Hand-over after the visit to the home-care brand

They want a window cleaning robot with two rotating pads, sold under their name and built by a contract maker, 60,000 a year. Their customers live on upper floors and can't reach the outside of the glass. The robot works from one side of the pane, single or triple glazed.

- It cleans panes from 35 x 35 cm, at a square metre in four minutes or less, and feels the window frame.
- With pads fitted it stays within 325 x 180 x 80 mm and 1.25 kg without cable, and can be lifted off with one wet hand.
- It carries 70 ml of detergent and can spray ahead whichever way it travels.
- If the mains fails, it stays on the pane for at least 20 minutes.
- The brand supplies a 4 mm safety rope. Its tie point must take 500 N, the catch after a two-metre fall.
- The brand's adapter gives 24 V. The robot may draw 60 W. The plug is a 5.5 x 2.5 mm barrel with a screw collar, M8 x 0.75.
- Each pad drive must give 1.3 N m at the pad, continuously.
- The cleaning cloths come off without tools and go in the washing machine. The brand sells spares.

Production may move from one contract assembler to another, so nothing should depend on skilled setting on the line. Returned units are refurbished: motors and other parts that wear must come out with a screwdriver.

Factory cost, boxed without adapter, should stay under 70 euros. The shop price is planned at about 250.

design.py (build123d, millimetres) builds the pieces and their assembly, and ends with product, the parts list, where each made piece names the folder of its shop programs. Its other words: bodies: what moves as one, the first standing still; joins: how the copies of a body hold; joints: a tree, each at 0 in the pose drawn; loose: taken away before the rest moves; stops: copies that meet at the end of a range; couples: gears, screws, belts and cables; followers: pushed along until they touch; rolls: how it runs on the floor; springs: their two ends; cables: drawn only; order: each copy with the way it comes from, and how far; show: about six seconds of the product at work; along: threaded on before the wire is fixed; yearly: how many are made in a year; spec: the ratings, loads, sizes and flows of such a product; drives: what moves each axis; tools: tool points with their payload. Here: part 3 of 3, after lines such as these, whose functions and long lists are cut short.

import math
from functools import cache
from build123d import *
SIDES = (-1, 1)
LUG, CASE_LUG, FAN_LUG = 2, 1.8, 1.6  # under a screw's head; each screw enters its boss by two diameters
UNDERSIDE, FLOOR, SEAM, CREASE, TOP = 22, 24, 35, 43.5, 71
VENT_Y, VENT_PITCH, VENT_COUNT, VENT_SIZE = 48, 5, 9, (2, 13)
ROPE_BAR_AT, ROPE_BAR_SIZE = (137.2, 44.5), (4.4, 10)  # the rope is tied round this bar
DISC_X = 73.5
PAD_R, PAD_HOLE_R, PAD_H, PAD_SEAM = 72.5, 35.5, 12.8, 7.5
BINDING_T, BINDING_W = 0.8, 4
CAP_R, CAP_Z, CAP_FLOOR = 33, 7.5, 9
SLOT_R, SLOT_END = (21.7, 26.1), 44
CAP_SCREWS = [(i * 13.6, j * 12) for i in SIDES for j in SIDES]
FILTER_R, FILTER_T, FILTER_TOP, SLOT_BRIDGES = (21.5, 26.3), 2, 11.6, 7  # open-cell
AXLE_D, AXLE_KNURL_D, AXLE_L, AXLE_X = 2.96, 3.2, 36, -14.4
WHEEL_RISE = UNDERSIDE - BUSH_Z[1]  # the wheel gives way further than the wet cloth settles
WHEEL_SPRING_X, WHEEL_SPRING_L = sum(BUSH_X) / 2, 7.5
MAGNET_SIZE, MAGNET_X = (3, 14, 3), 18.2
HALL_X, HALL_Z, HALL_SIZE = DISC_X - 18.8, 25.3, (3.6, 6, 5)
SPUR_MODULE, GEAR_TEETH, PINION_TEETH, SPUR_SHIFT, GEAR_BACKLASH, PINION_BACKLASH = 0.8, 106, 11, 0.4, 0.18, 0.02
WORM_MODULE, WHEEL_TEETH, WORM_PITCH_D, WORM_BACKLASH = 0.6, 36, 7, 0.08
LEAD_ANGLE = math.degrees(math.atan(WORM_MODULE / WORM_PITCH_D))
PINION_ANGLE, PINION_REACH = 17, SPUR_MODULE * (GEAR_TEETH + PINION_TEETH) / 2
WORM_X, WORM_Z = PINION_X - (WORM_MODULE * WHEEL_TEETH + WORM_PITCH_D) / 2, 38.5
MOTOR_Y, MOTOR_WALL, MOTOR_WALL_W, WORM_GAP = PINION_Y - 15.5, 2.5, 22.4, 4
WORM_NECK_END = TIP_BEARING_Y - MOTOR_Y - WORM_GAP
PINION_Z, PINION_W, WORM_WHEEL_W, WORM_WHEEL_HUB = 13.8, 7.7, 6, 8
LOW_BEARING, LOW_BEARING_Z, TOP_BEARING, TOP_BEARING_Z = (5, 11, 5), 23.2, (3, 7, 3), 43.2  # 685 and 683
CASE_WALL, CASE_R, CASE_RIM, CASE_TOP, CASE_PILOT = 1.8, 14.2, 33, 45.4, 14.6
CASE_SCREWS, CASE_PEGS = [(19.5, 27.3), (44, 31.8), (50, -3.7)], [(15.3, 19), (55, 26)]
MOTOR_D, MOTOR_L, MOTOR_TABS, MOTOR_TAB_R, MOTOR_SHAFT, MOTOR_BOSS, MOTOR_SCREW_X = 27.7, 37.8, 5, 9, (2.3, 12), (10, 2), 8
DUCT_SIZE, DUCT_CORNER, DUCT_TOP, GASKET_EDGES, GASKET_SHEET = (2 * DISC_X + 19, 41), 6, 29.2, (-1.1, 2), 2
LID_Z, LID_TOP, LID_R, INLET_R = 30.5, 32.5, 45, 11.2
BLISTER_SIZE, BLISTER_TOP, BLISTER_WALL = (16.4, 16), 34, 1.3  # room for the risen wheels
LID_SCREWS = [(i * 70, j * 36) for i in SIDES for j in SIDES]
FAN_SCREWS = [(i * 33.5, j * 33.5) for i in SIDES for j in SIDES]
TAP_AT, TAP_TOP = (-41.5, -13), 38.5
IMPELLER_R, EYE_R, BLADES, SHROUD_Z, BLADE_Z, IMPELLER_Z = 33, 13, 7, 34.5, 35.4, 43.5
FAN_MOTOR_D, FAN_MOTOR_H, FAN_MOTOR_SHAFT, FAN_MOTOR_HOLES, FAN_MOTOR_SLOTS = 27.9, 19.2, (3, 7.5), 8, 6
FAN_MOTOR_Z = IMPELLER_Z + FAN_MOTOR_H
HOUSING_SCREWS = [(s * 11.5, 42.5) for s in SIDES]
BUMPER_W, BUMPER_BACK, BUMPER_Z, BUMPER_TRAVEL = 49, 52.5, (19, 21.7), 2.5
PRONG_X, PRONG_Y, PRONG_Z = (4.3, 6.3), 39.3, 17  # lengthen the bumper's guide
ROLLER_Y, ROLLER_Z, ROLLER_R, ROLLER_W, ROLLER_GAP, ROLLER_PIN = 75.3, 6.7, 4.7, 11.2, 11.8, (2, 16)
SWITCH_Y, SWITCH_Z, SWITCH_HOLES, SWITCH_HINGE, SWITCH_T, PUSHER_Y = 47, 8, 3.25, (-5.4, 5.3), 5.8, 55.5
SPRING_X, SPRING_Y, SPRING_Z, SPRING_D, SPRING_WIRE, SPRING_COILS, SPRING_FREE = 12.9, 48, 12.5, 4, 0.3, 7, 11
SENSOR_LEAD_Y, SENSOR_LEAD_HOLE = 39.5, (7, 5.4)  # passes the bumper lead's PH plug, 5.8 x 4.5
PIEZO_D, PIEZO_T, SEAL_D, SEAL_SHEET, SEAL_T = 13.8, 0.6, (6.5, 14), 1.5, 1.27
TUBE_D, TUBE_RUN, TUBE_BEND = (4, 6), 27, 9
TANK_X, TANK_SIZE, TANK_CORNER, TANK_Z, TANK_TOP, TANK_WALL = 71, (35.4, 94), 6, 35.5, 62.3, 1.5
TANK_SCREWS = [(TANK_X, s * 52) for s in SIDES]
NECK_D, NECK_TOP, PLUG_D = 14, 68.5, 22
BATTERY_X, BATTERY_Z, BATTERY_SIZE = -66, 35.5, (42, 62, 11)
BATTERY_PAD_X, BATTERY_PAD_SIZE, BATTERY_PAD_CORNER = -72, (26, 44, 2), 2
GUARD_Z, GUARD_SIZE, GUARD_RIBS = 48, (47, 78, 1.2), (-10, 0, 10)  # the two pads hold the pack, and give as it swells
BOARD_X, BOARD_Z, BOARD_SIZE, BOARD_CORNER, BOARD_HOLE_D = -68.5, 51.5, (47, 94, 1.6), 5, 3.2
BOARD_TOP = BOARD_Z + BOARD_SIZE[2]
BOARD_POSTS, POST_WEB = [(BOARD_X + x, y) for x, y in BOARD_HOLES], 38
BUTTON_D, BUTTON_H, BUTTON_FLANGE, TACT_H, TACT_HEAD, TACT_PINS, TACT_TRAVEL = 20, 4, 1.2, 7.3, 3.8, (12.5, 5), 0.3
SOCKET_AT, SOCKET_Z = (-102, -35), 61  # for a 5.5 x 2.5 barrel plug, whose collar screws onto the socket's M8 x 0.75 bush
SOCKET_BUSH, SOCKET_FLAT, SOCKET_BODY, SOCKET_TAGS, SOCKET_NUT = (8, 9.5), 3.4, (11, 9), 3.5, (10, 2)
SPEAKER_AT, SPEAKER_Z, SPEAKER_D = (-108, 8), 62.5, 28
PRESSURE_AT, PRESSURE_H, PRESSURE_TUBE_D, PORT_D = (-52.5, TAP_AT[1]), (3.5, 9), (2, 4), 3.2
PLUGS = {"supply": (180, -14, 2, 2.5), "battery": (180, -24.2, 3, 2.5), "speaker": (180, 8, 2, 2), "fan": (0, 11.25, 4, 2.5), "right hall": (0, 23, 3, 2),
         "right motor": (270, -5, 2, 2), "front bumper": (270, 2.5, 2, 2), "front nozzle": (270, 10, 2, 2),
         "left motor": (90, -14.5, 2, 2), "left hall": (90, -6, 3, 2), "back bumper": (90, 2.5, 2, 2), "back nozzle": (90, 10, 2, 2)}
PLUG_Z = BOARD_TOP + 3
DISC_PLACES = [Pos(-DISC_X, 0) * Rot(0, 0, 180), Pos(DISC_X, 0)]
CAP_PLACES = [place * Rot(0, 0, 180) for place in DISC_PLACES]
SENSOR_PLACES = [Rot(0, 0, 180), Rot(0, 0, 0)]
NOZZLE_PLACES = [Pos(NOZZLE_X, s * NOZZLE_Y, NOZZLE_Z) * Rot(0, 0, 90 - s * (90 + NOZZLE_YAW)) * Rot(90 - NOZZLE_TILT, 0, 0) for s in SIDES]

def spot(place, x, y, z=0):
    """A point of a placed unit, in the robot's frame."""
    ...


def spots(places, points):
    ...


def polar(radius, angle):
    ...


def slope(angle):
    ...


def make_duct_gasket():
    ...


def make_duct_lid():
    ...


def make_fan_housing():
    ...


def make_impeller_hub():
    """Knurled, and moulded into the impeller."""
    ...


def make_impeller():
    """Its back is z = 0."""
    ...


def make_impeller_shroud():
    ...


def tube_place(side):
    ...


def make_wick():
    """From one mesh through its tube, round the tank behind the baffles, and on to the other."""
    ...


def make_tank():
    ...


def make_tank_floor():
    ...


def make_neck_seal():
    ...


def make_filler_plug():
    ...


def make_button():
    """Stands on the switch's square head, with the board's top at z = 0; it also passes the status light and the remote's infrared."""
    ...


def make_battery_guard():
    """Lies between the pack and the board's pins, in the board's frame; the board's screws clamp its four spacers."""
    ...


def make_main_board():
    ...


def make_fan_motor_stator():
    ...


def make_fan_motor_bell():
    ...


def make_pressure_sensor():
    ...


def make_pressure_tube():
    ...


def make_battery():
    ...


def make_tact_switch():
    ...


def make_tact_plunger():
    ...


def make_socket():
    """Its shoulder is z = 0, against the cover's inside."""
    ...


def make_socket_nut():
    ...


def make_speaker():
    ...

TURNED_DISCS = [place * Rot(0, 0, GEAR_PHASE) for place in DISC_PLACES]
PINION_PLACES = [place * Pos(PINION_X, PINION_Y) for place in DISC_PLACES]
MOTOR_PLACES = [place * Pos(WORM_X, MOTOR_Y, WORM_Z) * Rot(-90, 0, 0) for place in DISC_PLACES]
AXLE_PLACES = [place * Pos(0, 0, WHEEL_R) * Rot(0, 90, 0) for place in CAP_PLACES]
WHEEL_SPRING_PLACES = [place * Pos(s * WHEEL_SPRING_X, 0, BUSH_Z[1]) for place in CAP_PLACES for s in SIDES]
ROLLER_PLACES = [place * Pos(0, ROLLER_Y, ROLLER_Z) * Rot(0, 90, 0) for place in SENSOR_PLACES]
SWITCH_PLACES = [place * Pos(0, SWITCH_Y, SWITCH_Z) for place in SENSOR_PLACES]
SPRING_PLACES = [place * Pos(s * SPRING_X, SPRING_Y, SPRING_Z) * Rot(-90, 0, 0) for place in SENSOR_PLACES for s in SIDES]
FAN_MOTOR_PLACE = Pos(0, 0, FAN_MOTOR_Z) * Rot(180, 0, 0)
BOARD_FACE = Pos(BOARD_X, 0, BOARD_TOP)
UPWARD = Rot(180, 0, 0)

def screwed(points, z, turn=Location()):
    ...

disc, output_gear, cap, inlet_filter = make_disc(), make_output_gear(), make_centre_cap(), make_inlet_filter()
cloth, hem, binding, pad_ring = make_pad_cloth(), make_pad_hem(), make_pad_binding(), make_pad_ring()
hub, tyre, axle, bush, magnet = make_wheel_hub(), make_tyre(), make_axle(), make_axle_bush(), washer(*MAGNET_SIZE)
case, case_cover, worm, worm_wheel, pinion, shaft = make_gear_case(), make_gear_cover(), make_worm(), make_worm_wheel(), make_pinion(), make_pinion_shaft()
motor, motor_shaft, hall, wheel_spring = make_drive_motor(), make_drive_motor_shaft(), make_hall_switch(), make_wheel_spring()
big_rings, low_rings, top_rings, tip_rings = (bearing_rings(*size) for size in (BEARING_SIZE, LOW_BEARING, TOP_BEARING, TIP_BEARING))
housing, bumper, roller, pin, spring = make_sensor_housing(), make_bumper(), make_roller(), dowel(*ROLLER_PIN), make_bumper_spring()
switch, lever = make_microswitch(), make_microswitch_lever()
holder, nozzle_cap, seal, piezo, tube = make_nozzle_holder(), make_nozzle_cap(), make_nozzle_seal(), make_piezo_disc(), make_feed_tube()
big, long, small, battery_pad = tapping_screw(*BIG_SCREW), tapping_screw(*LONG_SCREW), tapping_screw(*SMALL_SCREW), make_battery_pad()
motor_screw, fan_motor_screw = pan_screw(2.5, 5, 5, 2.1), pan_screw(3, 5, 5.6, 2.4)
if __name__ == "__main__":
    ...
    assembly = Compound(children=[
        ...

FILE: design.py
        *[place * hem for place in TURNED_DISCS],  # Pad hem
        *[place * Pos(0, 0, PAD_SEAM - BINDING_W) * binding for place in TURNED_DISCS],  # Pad binding
        *[place * cap for place in CAP_PLACES],  # Centre cap
        *[place * big for place in screwed(spots(CAP_PLACES, CAP_SCREWS), FLOOR)],  # Cap screw
        *[place * Pos(0, 0, FILTER_TOP - FILTER_T) * inlet_filter for place in CAP_PLACES],  # Inlet filter
        *[place * hub for place in AXLE_PLACES],  # Wheel hub
        *[place * tyre for place in AXLE_PLACES],  # Tyre
        *[place * Pos(0, 0, AXLE_X) * axle for place in AXLE_PLACES],  # Axle
        *[place * Pos(0, 0, s * WHEEL_SPRING_X) * bush for place in AXLE_PLACES for s in SIDES],  # Axle bush
        *[place * wheel_spring for place in WHEEL_SPRING_PLACES],  # Wheel spring
        *[place * Pos(0, 0, MAGNET_X) * magnet for place in AXLE_PLACES],  # Encoder magnet
        *[Pos(s * HALL_X, 0, HALL_Z) * hall for s in SIDES],  # Hall switch
        *[place * case for place in DISC_PLACES],  # Gear case
        *[place * case_cover for place in DISC_PLACES],  # Gear cover
        *[place * big for place in screwed(spots(DISC_PLACES, CASE_SCREWS), CASE_RIM + CASE_LUG)],  # Case screw
        *[place * motor for place in MOTOR_PLACES],  # Drive motor
        *[place * motor_shaft for place in MOTOR_PLACES],  # Drive motor shaft
        *[place * Pos(s * MOTOR_SCREW_X, 0, MOTOR_WALL) * motor_screw for place in MOTOR_PLACES for s in SIDES],  # Motor screw
        *[place * Pos(0, 0, WORM_GAP) * worm for place in MOTOR_PLACES],  # Worm
        *[place * Pos(0, 0, WORM_GAP + WORM_NECK_END) * tip_rings[0] for place in MOTOR_PLACES],  # Tip bearing inner ring
        *[place * Pos(0, 0, WORM_GAP + WORM_NECK_END) * tip_rings[1] for place in MOTOR_PLACES],  # Tip bearing outer ring
        *[place * Pos(0, 0, WORM_Z) * Rot(0, 0, 180 / WHEEL_TEETH) * worm_wheel for place in PINION_PLACES],  # Worm wheel
        *[place * Pos(0, 0, PINION_Z) * shaft for place in PINION_PLACES],  # Pinion shaft
        *[place * Pos(0, 0, PINION_Z) * Rot(0, 0, 180 + PINION_ANGLE) * pinion for place in PINION_PLACES],  # Pinion
        *[place * Pos(0, 0, LOW_BEARING_Z) * low_rings[0] for place in PINION_PLACES],  # Lower bearing inner ring
        *[place * Pos(0, 0, LOW_BEARING_Z) * low_rings[1] for place in PINION_PLACES],  # Lower bearing outer ring
        *[place * Pos(0, 0, TOP_BEARING_Z) * top_rings[0] for place in PINION_PLACES],  # Upper bearing inner ring
        *[place * Pos(0, 0, TOP_BEARING_Z) * top_rings[1] for place in PINION_PLACES],  # Upper bearing outer ring
        Location() * make_duct_lid(),  # Duct lid-1
        Pos(0, 0, LID_Z - GASKET_SHEET) * make_duct_gasket(),  # Duct gasket-1
        *[place * small for place in screwed(LID_SCREWS, LID_TOP)],  # Lid screw
        Location() * make_fan_housing(),  # Fan housing-1
        *[place * big for place in screwed(FAN_SCREWS, LID_TOP + FAN_LUG)],  # Fan screw
        FAN_MOTOR_PLACE * make_fan_motor_stator(),  # Fan motor stator-1
        FAN_MOTOR_PLACE * make_fan_motor_bell(),  # Fan motor bell-1
        *[place * fan_motor_screw for place in screwed([polar(FAN_MOTOR_HOLES, 90 * k) for k in range(4)], FAN_MOTOR_Z + LUG)],  # Fan motor screw
        Pos(0, 0, IMPELLER_Z) * make_impeller_hub(),  # Impeller hub-1
        Pos(0, 0, IMPELLER_Z) * make_impeller(),  # Impeller-1
        Location() * make_impeller_shroud(),  # Impeller shroud-1
        *[place * housing for place in SENSOR_PLACES],  # Sensor housing
        *[place * small for place in screwed(spots(SENSOR_PLACES, HOUSING_SCREWS), UNDERSIDE - LUG, UPWARD)],  # Sensor screw
        *[place * bumper for place in SENSOR_PLACES],  # Bumper
        *[place * spring for place in SPRING_PLACES],  # Bumper spring
        *[place * roller for place in ROLLER_PLACES],  # Roller
        *[place * Pos(0, 0, -ROLLER_PIN[1] / 2) * pin for place in ROLLER_PLACES],  # Roller pin
        *[place * switch for place in SWITCH_PLACES],  # Microswitch
        *[place * lever for place in SWITCH_PLACES],  # Microswitch lever
        *[place * holder for place in NOZZLE_PLACES],  # Nozzle holder
        *[place * nozzle_cap for place in NOZZLE_PLACES],  # Nozzle cap
        *[place * Pos(0, 0, z) * seal for place in NOZZLE_PLACES for z in (-SEAL_T, PIEZO_T)],  # Nozzle seal
        *[place * piezo for place in NOZZLE_PLACES],  # Piezo disc
        *[tube_place(s) * tube for s in SIDES],  # Feed tube
        Location() * make_wick(),  # Wick-1
        Location() * make_tank(),  # Tank-1
        Location() * make_tank_floor(),  # Tank floor-1
        *[place * big for place in screwed(TANK_SCREWS, TANK_Z + LUG)],  # Tank screw
        Pos(TANK_X, 0, TANK_TOP) * make_neck_seal(),  # Neck seal-1
        Pos(TANK_X, 0) * make_filler_plug(),  # Filler plug-1
        *[Pos(BATTERY_PAD_X, 0, z) * battery_pad for z in (BLISTER_TOP, GUARD_Z - BATTERY_PAD_SIZE[2])],  # Battery pad
        Pos(BATTERY_X, 0, BATTERY_Z) * make_battery(),  # Battery-1
        Pos(BOARD_X, 0) * make_battery_guard(),  # Battery guard-1
        Pos(BOARD_X, 0, BOARD_Z) * make_main_board(),  # Main board-1
        *[place * long for place in screwed(BOARD_POSTS, BOARD_TOP)],  # Board screw
        BOARD_FACE * make_tact_switch(),  # Tactile switch-1
        BOARD_FACE * make_tact_plunger(),  # Tactile switch plunger-1
        BOARD_FACE * make_button(),  # Button-1
        Pos(*PRESSURE_AT, BOARD_TOP) * make_pressure_sensor(),  # Pressure sensor-1
        Pos(*TAP_AT, LID_TOP) * make_pressure_tube(),  # Pressure tube-1
        Pos(*SOCKET_AT, SOCKET_Z - LUG) * make_socket(),  # Power socket-1
        Pos(*SOCKET_AT, SOCKET_Z) * make_socket_nut(),  # Socket nut-1
        Pos(*SPEAKER_AT, SPEAKER_Z) * make_speaker(),  # Speaker-1
    ])


# ---------------------------------------------------------------- leads


def lead(d, colour, *corners):
    """A wire along straight runs, with each corner rounded."""
    points = [Vector(corner) for corner in corners]
    ways = [(b - a).normalized() for a, b in zip(points, points[1:])]
    through = [(points[0], ways[0])]
    for corner, before, after in zip(points[1:], ways, ways[1:]):
        back = 3.3 * d * slope(before.get_angle(after) / 2)
        through += [(corner - before * back, before), (corner + after * back, after)]
    through.append((points[-1], ways[-1]))
    return {"d": d, "finish": f"{colour} plastic", "through": [["frame", tuple(point), tuple(way)] for point, way in through]}


def plug_mouth(name, pin=0):
    """Where a lead enters its plug; pin counts from the middle, along x or y."""
    facing, along, pins, pitch = PLUGS[name]
    x, y = polar(1, facing)
    return Vector(BOARD_X + x * BOARD_SIZE[0] / 2 + abs(y) * (along + pin * pitch), y * BOARD_SIZE[1] / 2 + abs(x) * (along + pin * pitch), PLUG_Z)


def from_plug(name, pin, out):
    mouth = plug_mouth(name, pin)
    facing, _, _, pitch = PLUGS[name]
    return mouth - Vector(polar(2 * pitch, facing)), mouth + Vector(polar(out, facing))


def leads():
    wires, tab_y, motor_x = [], MOTOR_L + MOTOR_TABS - MOTOR_Y - 1.2, DISC_X + WORM_X - 1.4
    for s, colour in zip(SIDES, ("black", "red")):
        pin, tab_z = s / 2, WORM_Z + s * MOTOR_TAB_R
        tag = (SOCKET_AT[0], SOCKET_AT[1] + 3 * s)  # the socket's and the speaker's leads lie in loops, so the cover lifts 60 mm while they are plugged in
        wires.append(lead(1.5, colour, *from_plug("supply", pin, 28 + s), (-120 - s, -37 - s, 44), (-106, -51.5 - 0.5 * s, 32 - s), (*tag, 29.5 - s), (*tag, SOCKET_Z - LUG - SOCKET_BODY[1] - SOCKET_TAGS + 1)))
        mouth, turn = from_plug("speaker", pin, 4 - 0.5 * s)
        back, far, tab = -104 + 0.5 * s, 44 - 0.5 * s, (SPEAKER_AT[0] + 8.9, turn.Y)
        wires.append(lead(0.8, colour, mouth, turn, (turn.X, far, PLUG_Z), (back, far, PLUG_Z), (back, 16, PLUG_Z), (*tab, PLUG_Z), (*tab, SPEAKER_Z - 3.7)))
        mouth, turn = from_plug("left motor", -pin, 4.5)
        wires.append(lead(1.1, colour, mouth, turn, (turn.X, turn.Y, 38 + 7.5 * s), (-96, tab_y, tab_z), (-motor_x, tab_y, tab_z)))
        mouth, turn = from_plug("right motor", pin, 3.7)
        run = (turn.Y + 0.4, 44 + 0.8 * s)
        wires.append(lead(1.1, colour, mouth, turn, (turn.X, *run), (87, *run), (97, -tab_y, tab_z), (motor_x, -tab_y, tab_z)))
        for side, name, nozzle, switch in zip(SIDES, ("front", "back"), NOZZLE_PLACES, SWITCH_PLACES):
            mouth, turn = from_plug(f"{name} nozzle", pin, 4.5)
            low = 27.5 + 0.5 * s
            wires.append(lead(0.8, colour, mouth, turn, (turn.X, turn.Y, low), (5, turn.Y, low), spot(nozzle, side * -18, 0.5 * s, 0.4), spot(nozzle, side * -PIEZO_D / 2, 0.5 * s, 0.4)))
            mouth, turn = from_plug(f"{name} bumper", pin, 2.8)
            x, y, z = spot(switch, 2.54 * (s - 1), -4.4, SWITCH_T / 2 + 0.6)
            low, hole = 27 + 0.5 * s, (x / 2, side * SENSOR_LEAD_Y)
            wires.append(lead(0.8, colour, mouth, turn, (turn.X, turn.Y, low), (x / 2, turn.Y, low), (*hole, low), (*hole, PRONG_Z - 1.5), (x, y, z)))
    for pin, colour in zip((-1, 0, 1), ("white", "black", "red")):  # thermistor, minus, plus
        mouth, turn = from_plug("battery", pin, 3.7)
        low = (-26.5 + 1.5 * pin, 42)
        wires.append(lead(1.1, colour, mouth, turn, (turn.X, *low), (BATTERY_X - BATTERY_SIZE[0] / 2, *low)))
    for pin, colour in zip((-1, 0, 1), ("blue", "yellow", "green")):
        window = (2.5 * pin, FAN_MOTOR_Z - 1.8)
        wires.append(lead(1.4, colour, *from_plug("fan", pin + 0.5, 5), (-26, *window), (-11.8, *window)))
    hall_top, under = HALL_Z + HALL_SIZE[2], LID_TOP + 1.5
    wires.append(lead(1.1, "grey", *from_plug("right hall", 0, 5), (-28, PLUGS["right hall"][1], 49), (25, PLUGS["right hall"][1], 49), (HALL_X - 8.2, 0, 49), (HALL_X - 8.2, 0, under), (HALL_X, 0, under), (HALL_X, 0, hall_top)))
    mouth, turn = from_plug("left hall", 0, 5)
    wires.append(lead(1.1, "grey", mouth, turn, (turn.X, turn.Y, under), (-57, 30, under), (-HALL_X, 0, under), (-HALL_X, 0, hall_top)))
    return wires


# ---------------------------------------------------------------- product

X, Y, Z, DOWN = (1, 0, 0), (0, 1, 0), (0, 0, 1), (0, 0, -1)
YELLOW, WHITE, BLACK, CLOTH_WHITE = "#f8dc00 plastic", "#f1f4f5 plastic", "#17181a plastic", "white fabric"
DRIVE_MOTOR = "brushed DC motor 385, 24 V 7 W, 9000 rpm, 0.008 N m, with suppression capacitors"
FAN_MOTOR = "brushless outer-rotor blower motor 28 x 19, 24 V 40 W, 1600 KV, 6 slots, 4 poles, 0.4 ohm and 0.15 mH a phase, shaft 3, two ball bearings"
DISC_BEARING = "thin section ball bearing 6810-2RS, 50 x 65 x 7, sealed, 6.1 kN"
MICROSWITCH = "subminiature microswitch with lever, 13 x 6, 3 A"
TACT = "tact switch B3F-4055, 12 mm, projected plunger, 2.55 N, 24 V 50 mA"
SOCKET = "screw-locking panel power socket for a 5.5 x 2.5 plug with collar, bush M8 x 0.75, 24 V 5 A"
HANDS, FLANKS = {1: "left", 2: "right"}, {1: "front", 2: "back"}


def made(name, material, finish, **more):
    return {name: {"folder": name.lower().replace(" ", "_"), "material": material, "finish": finish, **more}}


def bought(name, unit, material, finish, grams, **more):
    return {name: {"bought": unit, "material": material, "finish": finish, "grams": grams, **more}}


def thread(male, d, pitch, start, end):
    return {"male": male, "d": d, "pitch": pitch, "from": start, "to": end}


def copies(name, count, k=1):
    """The k-th set of count copies."""
    return [f"{name}-{count * (k - 1) + i + 1}" for i in range(count)]


def each(k, *names):
    return [f"{name}-{k}" for name in names]

def way(place, x, y, z):
    return tuple(Vector(spot(place, x, y, z)) - place.position)


def hinge(name, place, on="frame", **more):
    return {"name": name, "type": "hinge", "on": on, "moves": name, "at": spot(place, 0, 0), "axis": way(place, *Z), **more}


def put(names, source=None, travel=40, **more):
    step = {"put": [names] if isinstance(names, str) else names, **more}
    return {**step, "from": source, "travel": travel} if source else step


def group(name, *steps):
    return {"group": name, "steps": list(steps)}


def drive_order(k):
    out, centre = way(MOTOR_PLACES[k - 1], *Z), spot(PINION_PLACES[k - 1], 0, 0)
    back = tuple(-v for v in out)
    return [
        group(f"motor {k}", put(each(k, "Drive motor", "Drive motor shaft")), put(f"Worm-{k}", out, 15), put(each(k, "Tip bearing inner ring", "Tip bearing outer ring"), out, 10)),
        group(f"gear cover {k}", put(f"Gear cover-{k}"), put(each(k, "Upper bearing inner ring", "Upper bearing outer ring"), DOWN, 20)),
        group(f"gearbox {k}", put(f"Gear case-{k}"), put(each(k, "Lower bearing inner ring", "Lower bearing outer ring"), Z, 25), put(f"@motor {k}", back, 35),
              put(copies("Motor screw", 2, k), out), put(f"Pinion shaft-{k}", Z), put(f"Pinion-{k}", DOWN, 15),
              put(f"Worm wheel-{k}", Z, 15, lead=math.pi * WORM_MODULE * WHEEL_TEETH / slope(LEAD_ANGLE), at=centre), put(f"@gear cover {k}", Z, 20)),
        put(f"@gearbox {k}", Z), put(copies("Case screw", 3, k), Z)]


def disc_order(k):
    inward = way(AXLE_PLACES[k - 1], *Z)
    outward = tuple(-v for v in inward)
    return [
        group(f"disc {k}", put(f"Output gear-{k}"), put(each(k, "Disc bearing inner ring", "Disc bearing outer ring"), DOWN, 15), put(f"Disc-{k}", DOWN, 15), put(copies("Gear screw", 4, k), Z, 20)),
        put(f"@disc {k}", DOWN, 25),
        group(f"wheel {k}", put(f"Wheel hub-{k}"), put(f"Tyre-{k}", outward, 20), put(f"Axle-{k}", inward), put(f"Axle bush-{2 * k - 1}", outward, 10),
              put(f"Axle bush-{2 * k}", inward, 20), put(f"Encoder magnet-{k}", inward, 10)),
        group(f"centre {k}", put(f"Centre cap-{k}"), put(f"@wheel {k}", Z, 30), put(copies("Wheel spring", 2, k), Z, 15)),
        put(f"@centre {k}", DOWN, 35), put(copies("Cap screw", 4, k), Z), put(f"Inlet filter-{k}", DOWN, 15)]


def sensor_order(k):
    return [
        group(f"roller {k}", put(f"Roller-{k}"), put(f"Roller pin-{k}", X, 20)),
        group(f"bumper {k}", put(f"Bumper-{k}"), put(f"@roller {k}", DOWN, 15)),
        group(f"sensor {k}", put(f"Sensor housing-{k}"), put(each(k, "Microswitch", "Microswitch lever"), Z, 20), put(copies("Bumper spring", 2, k), Z, 20), put(f"@bumper {k}", Z, 25)),
        put(f"@sensor {k}", DOWN, 25), put(copies("Sensor screw", 2, k), DOWN, 30)]


def nozzle_order(k):
    inward = way(NOZZLE_PLACES[k - 1], *Z)
    return [group(f"nozzle {k}", put(f"Nozzle holder-{k}"), *(put(name, inward, 15) for name in (f"Nozzle seal-{2 * k - 1}", f"Piezo disc-{k}", f"Nozzle seal-{2 * k}", f"Nozzle cap-{k}"))),
            put(f"@nozzle {k}", Z, 30)]


def pad_order(k):
    """The sewn cover is stretched over its ring, and comes off the same way to be washed."""
    return [group(f"cloth {k}", put(f"Pad cloth-{k}"), put(f"Pad binding-{k}", DOWN, 15), put(f"Pad hem-{k}", Z, 15)),
            group(f"pad {k}", put(f"Pad ring-{k}"), put(f"@cloth {k}", in_place="opened")), put(f"@pad {k}", DOWN, 25)]


product = {
    "name": "Window cleaning robot with two rotating pads",
    "yearly": 60000,
    "pieces": {
        **made("Base", "ABS", YELLOW),
        **made("Cover", "ABS", WHITE),
        **made("Disc", "PC-ABS", BLACK),
        **made("Output gear", "acetal (POM)", "white plastic"),
        **made("Pad ring", "ABS", YELLOW),
        **made("Pad cloth", "fabric", CLOTH_WHITE),
        **made("Pad hem", "fabric", CLOTH_WHITE),
        **made("Pad binding", "fabric", CLOTH_WHITE),
        **made("Centre cap", "ABS", BLACK),
        **made("Inlet filter", "foam", "black foam"),
        **made("Wheel hub", "acetal (POM)", BLACK),
        **made("Tyre", "TPE", "black rubber"),
        **made("Axle", "stainless steel 304", "stainless steel"),
        **made("Axle bush", "acetal (POM)", "white plastic"),
        **made("Wheel spring", "stainless steel 304", "stainless steel"),
        **made("Gear case", "PA6-GF30", BLACK),
        **made("Gear cover", "PA6-GF30", BLACK),
        **made("Worm", "brass C360", "brass"),
        **made("Worm wheel", "acetal (POM)", "white plastic"),
        **made("Pinion shaft", "stainless steel 304", "stainless steel"),
        **made("Pinion", "sintered stainless steel", "stainless steel"),
        **made("Duct lid", "ABS", "grey plastic"),
        **made("Duct gasket", "foam", "black foam"),
        **made("Fan housing", "ABS", BLACK),
        **made("Impeller hub", "brass C360", "brass"),
        **made("Impeller", "PA6-GF30", "grey plastic"),
        **made("Impeller shroud", "PA6-GF30", "grey plastic"),
        **made("Sensor housing", "ABS", BLACK),
        **made("Bumper", "ABS", BLACK),
        **made("Roller", "acetal (POM)", BLACK),
        **made("Bumper spring", "stainless steel 304", "stainless steel"),
        **made("Nozzle holder", "ABS", YELLOW),
        **made("Nozzle cap", "ABS", "white plastic"),
        **made("Nozzle seal", "silicone", "white plastic"),
        **made("Tank", "PP", "#dfe6e8 plastic"),
        **made("Tank floor", "PP", "#dfe6e8 plastic"),
        **made("Neck seal", "foam", "black foam"),
        **made("Filler plug", "silicone", "light grey rubber"),
        **made("Battery pad", "foam", "black foam"),
        **made("Battery guard", "ABS", "grey plastic"),
        **made("Main board", "FR4", "green"),
        **made("Button", "PC", "clear"),
        **{f"{name} screw": {"bought": "TAPPING 2.9x9.5"} for name in ("Cover", "Cap", "Case", "Fan", "Tank")},
        "Board screw": {"bought": "TAPPING 2.9x13"},
        **{f"{name} screw": {"bought": "TAPPING 2.2x6.5"} for name in ("Gear", "Lid", "Sensor")},
        "Motor screw": {"bought": "ISO7045 M2.5x5"},  # with a locking patch, as is the next
        "Fan motor screw": {"bought": "ISO7045 M3x5"},
        "Roller pin": {"bought": "ISO2338 2x16", "material": "stainless steel 304", "finish": "stainless steel"},
        **{f"Lower bearing {ring} ring": {"bought": "BEARING 685"} for ring in ("inner", "outer")},
        **{f"{name} bearing {ring} ring": {"bought": "BEARING 683"} for name in ("Upper", "Tip") for ring in ("inner", "outer")},
        **bought("Disc bearing inner ring", DISC_BEARING, "bearing steel", "ground steel", 20.7),
        **bought("Disc bearing outer ring", DISC_BEARING, "bearing steel", "ground steel", 30.5),
        **bought("Encoder magnet", "multipole ferrite ring magnet 14 x 3 x 3, 8 poles", "ferrite", "dark grey", 1.7),
        **bought("Hall switch", "Hall latch encoder 3.3 V, potted, with three-core lead", "epoxy", "black plastic", 0.3),
        **bought("Drive motor", DRIVE_MOTOR, "steel", "zinc steel", 75.2, threads=[thread(False, 2.5, 0.45, (s * MOTOR_SCREW_X, 0, 0), (s * MOTOR_SCREW_X, 0, -3)) for s in SIDES]),
        **bought("Drive motor shaft", DRIVE_MOTOR, "steel", "steel", 0.5),
        **bought("Fan motor stator", FAN_MOTOR, "copper on silicon steel", "copper", 18.5,
                 threads=[thread(False, 3, 0.5, (*polar(FAN_MOTOR_HOLES, 90 * k), 0), (*polar(FAN_MOTOR_HOLES, 90 * k), 3.5)) for k in range(4)]),
        **bought("Fan motor bell", FAN_MOTOR, "aluminium and steel", "grey anodised", 13.5),
        **bought("Microswitch", MICROSWITCH, "pbt", "black plastic", 0.5),
        **bought("Microswitch lever", MICROSWITCH, "stainless steel 301", "stainless steel", 0.1),
        **bought("Piezo disc", "ultrasonic piezo mesh atomiser disc 13.8 mm, 160 kHz, 1.5 W", "stainless steel 316", "stainless steel", 0.4),
        **bought("Feed tube", "silicone tube 4 x 6", "silicone", "clear", 0.6, tube=TUBE_D[1]),
        **bought("Wick", "polyester felt wick cord 2 mm", "felt", "white felt", 0.25),
        **bought("Pressure tube", "silicone tube 2 x 4", "silicone", "clear", 0.55, tube=PRESSURE_TUBE_D[1]),
        **bought("Pressure sensor", "gauge pressure sensor XGZP6859D, -10 kPa, 3.3 V", "pps", "black plastic", 0.4),
        **bought("Battery", "lithium-ion battery pack 14.8 V 0.65 Ah, 4S, with protection board and thermistor", "lithium polymer", "blue plastic", 66),
        **bought("Tactile switch", TACT, "pa6", "black plastic", 0.85),
        **bought("Tactile switch plunger", TACT, "pom", "grey plastic", 0.12),
        **bought("Power socket", SOCKET, "brass, nickel-plated", "nickel", 5, threads=[thread(True, SOCKET_BUSH[0], 0.75, (0, 0, 0), (0, 0, SOCKET_BUSH[1]))]),
        **bought("Socket nut", "panel nut M8 x 0.75", "brass, nickel-plated", "nickel", 0.6, threads=[thread(False, SOCKET_BUSH[0], 0.75, (0, 0, 0), (0, 0, SOCKET_NUT[1]))]),
        **bought("Speaker", "mylar voice loudspeaker 28 mm, 8 ohm, 0.5 W", "zinc steel", "zinc steel", 5.5),
    },
    "bodies": {
        "frame": ["Base-1"],
        **{f"{hand} disc": [*each(k, "Disc", "Output gear", "Disc bearing outer ring", "Pad ring", "Pad cloth", "Pad hem", "Pad binding"), *copies("Gear screw", 4, k)] for k, hand in HANDS.items()},
        **{f"{hand} pinion": each(k, "Pinion shaft", "Pinion", "Worm wheel", "Lower bearing inner ring", "Upper bearing inner ring") for k, hand in HANDS.items()},
        **{f"{hand} worm": each(k, "Drive motor shaft", "Worm", "Tip bearing inner ring") for k, hand in HANDS.items()},
        **{f"{hand} bushes": copies("Axle bush", 2, k) for k, hand in HANDS.items()},  # each bush has its own spring and can rise alone
        **{f"{hand} wheel": each(k, "Wheel hub", "Tyre", "Axle", "Encoder magnet") for k, hand in HANDS.items()},
        **{f"{flank} bumper": each(k, "Bumper", "Roller pin") for k, flank in FLANKS.items()},
        **{f"{flank} roller": each(k, "Roller") for k, flank in FLANKS.items()},
        **{f"{flank} switch": each(k, "Microswitch lever") for k, flank in FLANKS.items()},
        "fan": each(1, "Fan motor bell", "Impeller hub", "Impeller", "Impeller shroud"),
        "button": each(1, "Button", "Tactile switch plunger"),
        "filler plug": ["Filler plug-1"],
    },
    "joins": [  # hub, worm wheel and pinion are pressed on knurls; tyre, filter and tubes hold by their own stretch; the welds are ultrasonic
        *([*each(k, a, b), how] for k in HANDS for a, b, how in (
            ("Pad ring", "Disc", "snap"), ("Pad hem", "Pad cloth", "sew"), ("Pad binding", "Pad cloth", "sew"), ("Inlet filter", "Centre cap", "press"),
            ("Tyre", "Wheel hub", "press"), ("Wheel hub", "Axle", "press"), ("Encoder magnet", "Axle", "glue"),
            ("Worm", "Drive motor shaft", "press"), ("Tip bearing inner ring", "Worm", "press"), ("Worm wheel", "Pinion shaft", "press"), ("Pinion", "Pinion shaft", "press"),
            ("Lower bearing inner ring", "Pinion shaft", "press"), ("Upper bearing inner ring", "Pinion shaft", "press"),  # seats ground to k5, drawn at nominal size
            ("Lower bearing outer ring", "Gear case", "press"), ("Upper bearing outer ring", "Gear cover", "press"),
            ("Roller pin", "Bumper", "snap"),
            ("Nozzle cap", "Nozzle holder", "weld"), ("Feed tube", "Nozzle cap", "press"))),
        *([f"Feed tube-{k}", "Tank-1", "press"] for k in HANDS),
        *([f"Hall switch-{k}", "Duct lid-1", "glue"] for k in HANDS),
        ["Battery pad-2", "Battery guard-1", "glue"],
        *([*each(1, a, b), how] for a, b, how in (
            ("Duct gasket", "Duct lid", "glue"), ("Impeller shroud", "Impeller", "weld"), ("Tank floor", "Tank", "weld"),
            ("Impeller", "Impeller hub", "overmould"), ("Impeller hub", "Fan motor bell", "press"), ("Battery pad", "Duct lid", "glue"), ("Speaker", "Cover", "glue"),
            ("Tactile switch", "Main board", "solder"), ("Pressure sensor", "Main board", "solder"), ("Button", "Tactile switch plunger", "press"),
            ("Pressure tube", "Duct lid", "press"), ("Pressure tube", "Pressure sensor", "press"))),
    ],
    "joints": [
        *(hinge(f"{hand} {name}", places[k - 1]) for k, hand in HANDS.items() for name, places in (("disc", DISC_PLACES), ("pinion", PINION_PLACES), ("worm", MOTOR_PLACES))),
        *({"name": f"{hand} bushes", "type": "slide", "on": "frame", "moves": f"{hand} bushes", "at": spot(AXLE_PLACES[k - 1], 0, 0), "axis": Z, "range": [0, WHEEL_RISE]} for k, hand in HANDS.items()),
        *(hinge(f"{hand} wheel", AXLE_PLACES[k - 1], f"{hand} bushes") for k, hand in HANDS.items()),
        hinge("fan", Pos(0, 0, IMPELLER_Z)),
        *({"name": f"{flank} bumper", "type": "slide", "on": "frame", "moves": f"{flank} bumper", "at": spot(SENSOR_PLACES[k - 1], 0, PUSHER_Y, BUMPER_Z[0]),
           "axis": way(SENSOR_PLACES[k - 1], 0, -1, 0), "range": [0, BUMPER_TRAVEL]} for k, flank in FLANKS.items()),
        *(hinge(f"{flank} roller", ROLLER_PLACES[k - 1], f"{flank} bumper") for k, flank in FLANKS.items()),
        *(hinge(f"{flank} switch", SWITCH_PLACES[k - 1] * Pos(*SWITCH_HINGE, SWITCH_T / 2) * UPWARD, range=[0, 10.5]) for k, flank in FLANKS.items()),
        {"name": "button", "type": "slide", "on": "frame", "moves": "button", "at": (BOARD_X, 0, TOP), "axis": DOWN, "range": [0, TACT_TRAVEL]},
        {"name": "filler plug", "type": "slide", "on": "frame", "moves": "filler plug", "at": (TANK_X, 0, NECK_TOP), "axis": Z, "range": [0, 12], "loose": True},
    ],
    "stops": [
        *({"joint": f"{flank} bumper", "at": at, "between": each(k, "Bumper", "Sensor housing")} for k, flank in FLANKS.items() for at in (0, BUMPER_TRAVEL)),
        *({"joint": f"{hand} bushes", "at": at, "between": [f"Axle bush-{2 * k}", stop]} for k, hand in HANDS.items() for at, stop in ((0, f"Centre cap-{k}"), (WHEEL_RISE, "Base-1"))),
    ],
    "couples": [  # each motor drives worm, pinion and disc in that order; they are listed from the disc back
        *({"follows": f"{hand} pinion", "drive": f"{hand} disc", "ratio": -GEAR_TEETH / PINION_TEETH, "between": each(k, "Pinion", "Output gear")} for k, hand in HANDS.items()),
        *({"follows": f"{hand} worm", "drive": f"{hand} pinion", "ratio": WHEEL_TEETH, "between": each(k, "Worm", "Worm wheel")} for k, hand in HANDS.items()),
    ],
    "followers": [{"joint": f"{flank} switch", "between": each(k, "Microswitch lever", "Bumper"), "toward": -1} for k, flank in FLANKS.items()],
    "springs": [
        *({"copy": f"Bumper spring-{i + 1}", "from": ["frame", spot(place, 0, 0)], "to": [f"{FLANKS[i // 2 + 1]} bumper", spot(place, 0, 0, PUSHER_Y - SPRING_Y)]} for i, place in enumerate(SPRING_PLACES)),
        *({"copy": f"Wheel spring-{i + 1}", "from": ["frame", spot(place, 0, 0, WHEEL_SPRING_L)], "to": [f"{HANDS[i // 2 + 1]} bushes", spot(place, 0, 0)]} for i, place in enumerate(WHEEL_SPRING_PLACES)),
    ],
    "rolls": {"along": Y, "wheels": [[f"{hand} wheel", f"Tyre-{k}"] for k, hand in HANDS.items()]},
    "drives": [
        *({"joint": f"{hand} disc", "by": each(k, "Drive motor", "Drive motor shaft"), "rated": 1.3, "peak": 2.4, "speed": 130} for k, hand in HANDS.items()),
        {"joint": "fan", "by": each(1, "Fan motor stator", "Fan motor bell"), "rated": 0.012, "peak": 0.014, "speed": 147000},
    ],
    "tools": [{"on": "Tank-1", "at": (TANK_X, 0, (TANK_Z + TANK_TOP) / 2), "payload_kg": 0.07}],
    # Rails: the adapter's 24 V, 3 A comes by the socket and a fuse; the battery's 14.8 V, 2.5 A takes over through a fuse and a diode. Either feeds VBUS.
    #   VBUS itself latches the battery's transistor on, and the button starts it; only an order of the controller parts it. While the controller resets, the fan runs at full speed.
    #   VBUS feeds the motors and the piezo discs, a converter for 3.3 V, 0.5 A (controller, sensors, amplifier), and a CN3704 charger: 0.29 A, then 16.8 V to its end of charge, while the pack's thermistor allows.
    # Drive motors: one DRV8871 each, limited to 0.7 A, by the motor leads. Fan: three-phase DRV10983, 2 A, by the three fan leads.
    # Piezo discs: each a half of a third DRV8871 and a resonant coil, by the nozzle leads. Speaker: PAM8302, by its leads.
    # Microswitches and Hall encoders: controller inputs, by the bumper leads and the three-core Hall leads. Pressure sensor: I2C, by the pressure tube; at a drop the controller stops the discs and speeds up the fan.
    # The button stops the discs and the spray at once, and the fan only after a long press, since the fan holds the robot on the pane.
    "cables": leads(),
    "order": [
        put("Base-1"),
        *(step for build in (drive_order, disc_order, sensor_order) for k in HANDS for step in build(k)),
        group("duct lid", put("Duct lid-1"), put("Duct gasket-1", DOWN, 15), put(copies("Hall switch", 2), Z, 20)),
        put("@duct lid", Z), put(copies("Lid screw", 4), Z),
        group("impeller", put("Impeller hub-1"), put("Impeller-1", DOWN, 15), put("Impeller shroud-1", DOWN, 15)),
        group("rotor", put(each(1, "Fan motor stator", "Fan motor bell")), put("@impeller", DOWN, 20)),  # the motor's maker presses it on against the shaft's other end and balances it
        group("fan", put("Fan housing-1"), put("@rotor", DOWN), put(copies("Fan motor screw", 4), Z, 15)),
        put("@fan", Z), put(copies("Fan screw", 4), Z),
        *(step for k in FLANKS for step in nozzle_order(k)),
        group("tank", put("Tank-1"), put("Tank floor-1", DOWN, 15)),
        put("@tank", Z), put(copies("Tank screw", 2), Z), put("Neck seal-1", Z, 15),
        put("Wick-1", in_place="threaded"),  # it is laid in the tank before the floor is welded, and only its ends are threaded here
        put(copies("Feed tube", 2), in_place="threaded"),  # each is bent and pushed on its two spigots
        put("Battery pad-1", Z), put("Battery-1", Z),
        group("guard", put("Battery guard-1"), put("Battery pad-2", DOWN, 15)), put("@guard", Z),
        group("board", put("Main board-1"), put(each(1, "Tactile switch", "Tactile switch plunger"), Z, 15), put("Pressure sensor-1", Z, 15), put("Button-1", Z, 15)),
        put("@board", Z), put(copies("Board screw", 4), Z), put("Pressure tube-1", Z),
        group("cover", put("Cover-1"), put("Power socket-1", DOWN), put("Socket nut-1", Z, 20), put("Speaker-1", DOWN)),
        put("@cover", Z, 50), put(copies("Cover screw", 6), DOWN, 50), put("Filler plug-1", Z, 15),
        *(step for k in HANDS for step in pad_order(k)),
    ],
    "show": [
        {"move": {"button": TACT_TRAVEL}, "seconds": 0.3},
        {"move": {"button": 0, "fan": 1440}, "light": True, "seconds": 0.7},
        {"move": {"left disc": 280, "right disc": -40, "roll": -60, "fan": 4320}, "seconds": 2.2, "steady": True},
        {"move": {"left disc": 320, "right disc": -320, "roll": -120, "fan": 7200}, "seconds": 2.2, "steady": True},
        {"move": {"front bumper": BUMPER_TRAVEL, "fan": 7920}, "seconds": 0.4},
        {"move": {"front bumper": 0, "left disc": 265, "right disc": -265, "roll": -100, "fan": 8640}, "seconds": 0.7},
    ],
    "spec": {
        "size": [292, 160, 71], "grams": 1100, "volts": 24, "watts": 60,
        "flows": [{"of": "air", "bar": 0.05, "in": (s * (DISC_X + sum(SLOT_R) / 2), 5, CAP_Z + 0.7), "out": (0, VENT_Y, 49.5), "bore": 1.5} for s in SIDES]
                 + [{"of": "water", "bar": 0.01, "in": (TANK_X, 0, TANK_TOP), "out": spot(place, 2.5, 0, 2.7), "bore": 1} for place in NOZZLE_PLACES],
        "loads": [{"joint": f"{hand} disc", "newton_metres": 1.3} for hand in HANDS.values()]
                 + [{"on": "Cover-1", "newtons": 500, "way": X, "at": (ROPE_BAR_AT[0] - ROPE_BAR_SIZE[0] / 2, 0, ROPE_BAR_AT[1])}],  # the rope catches a fall of two metres
    },
}
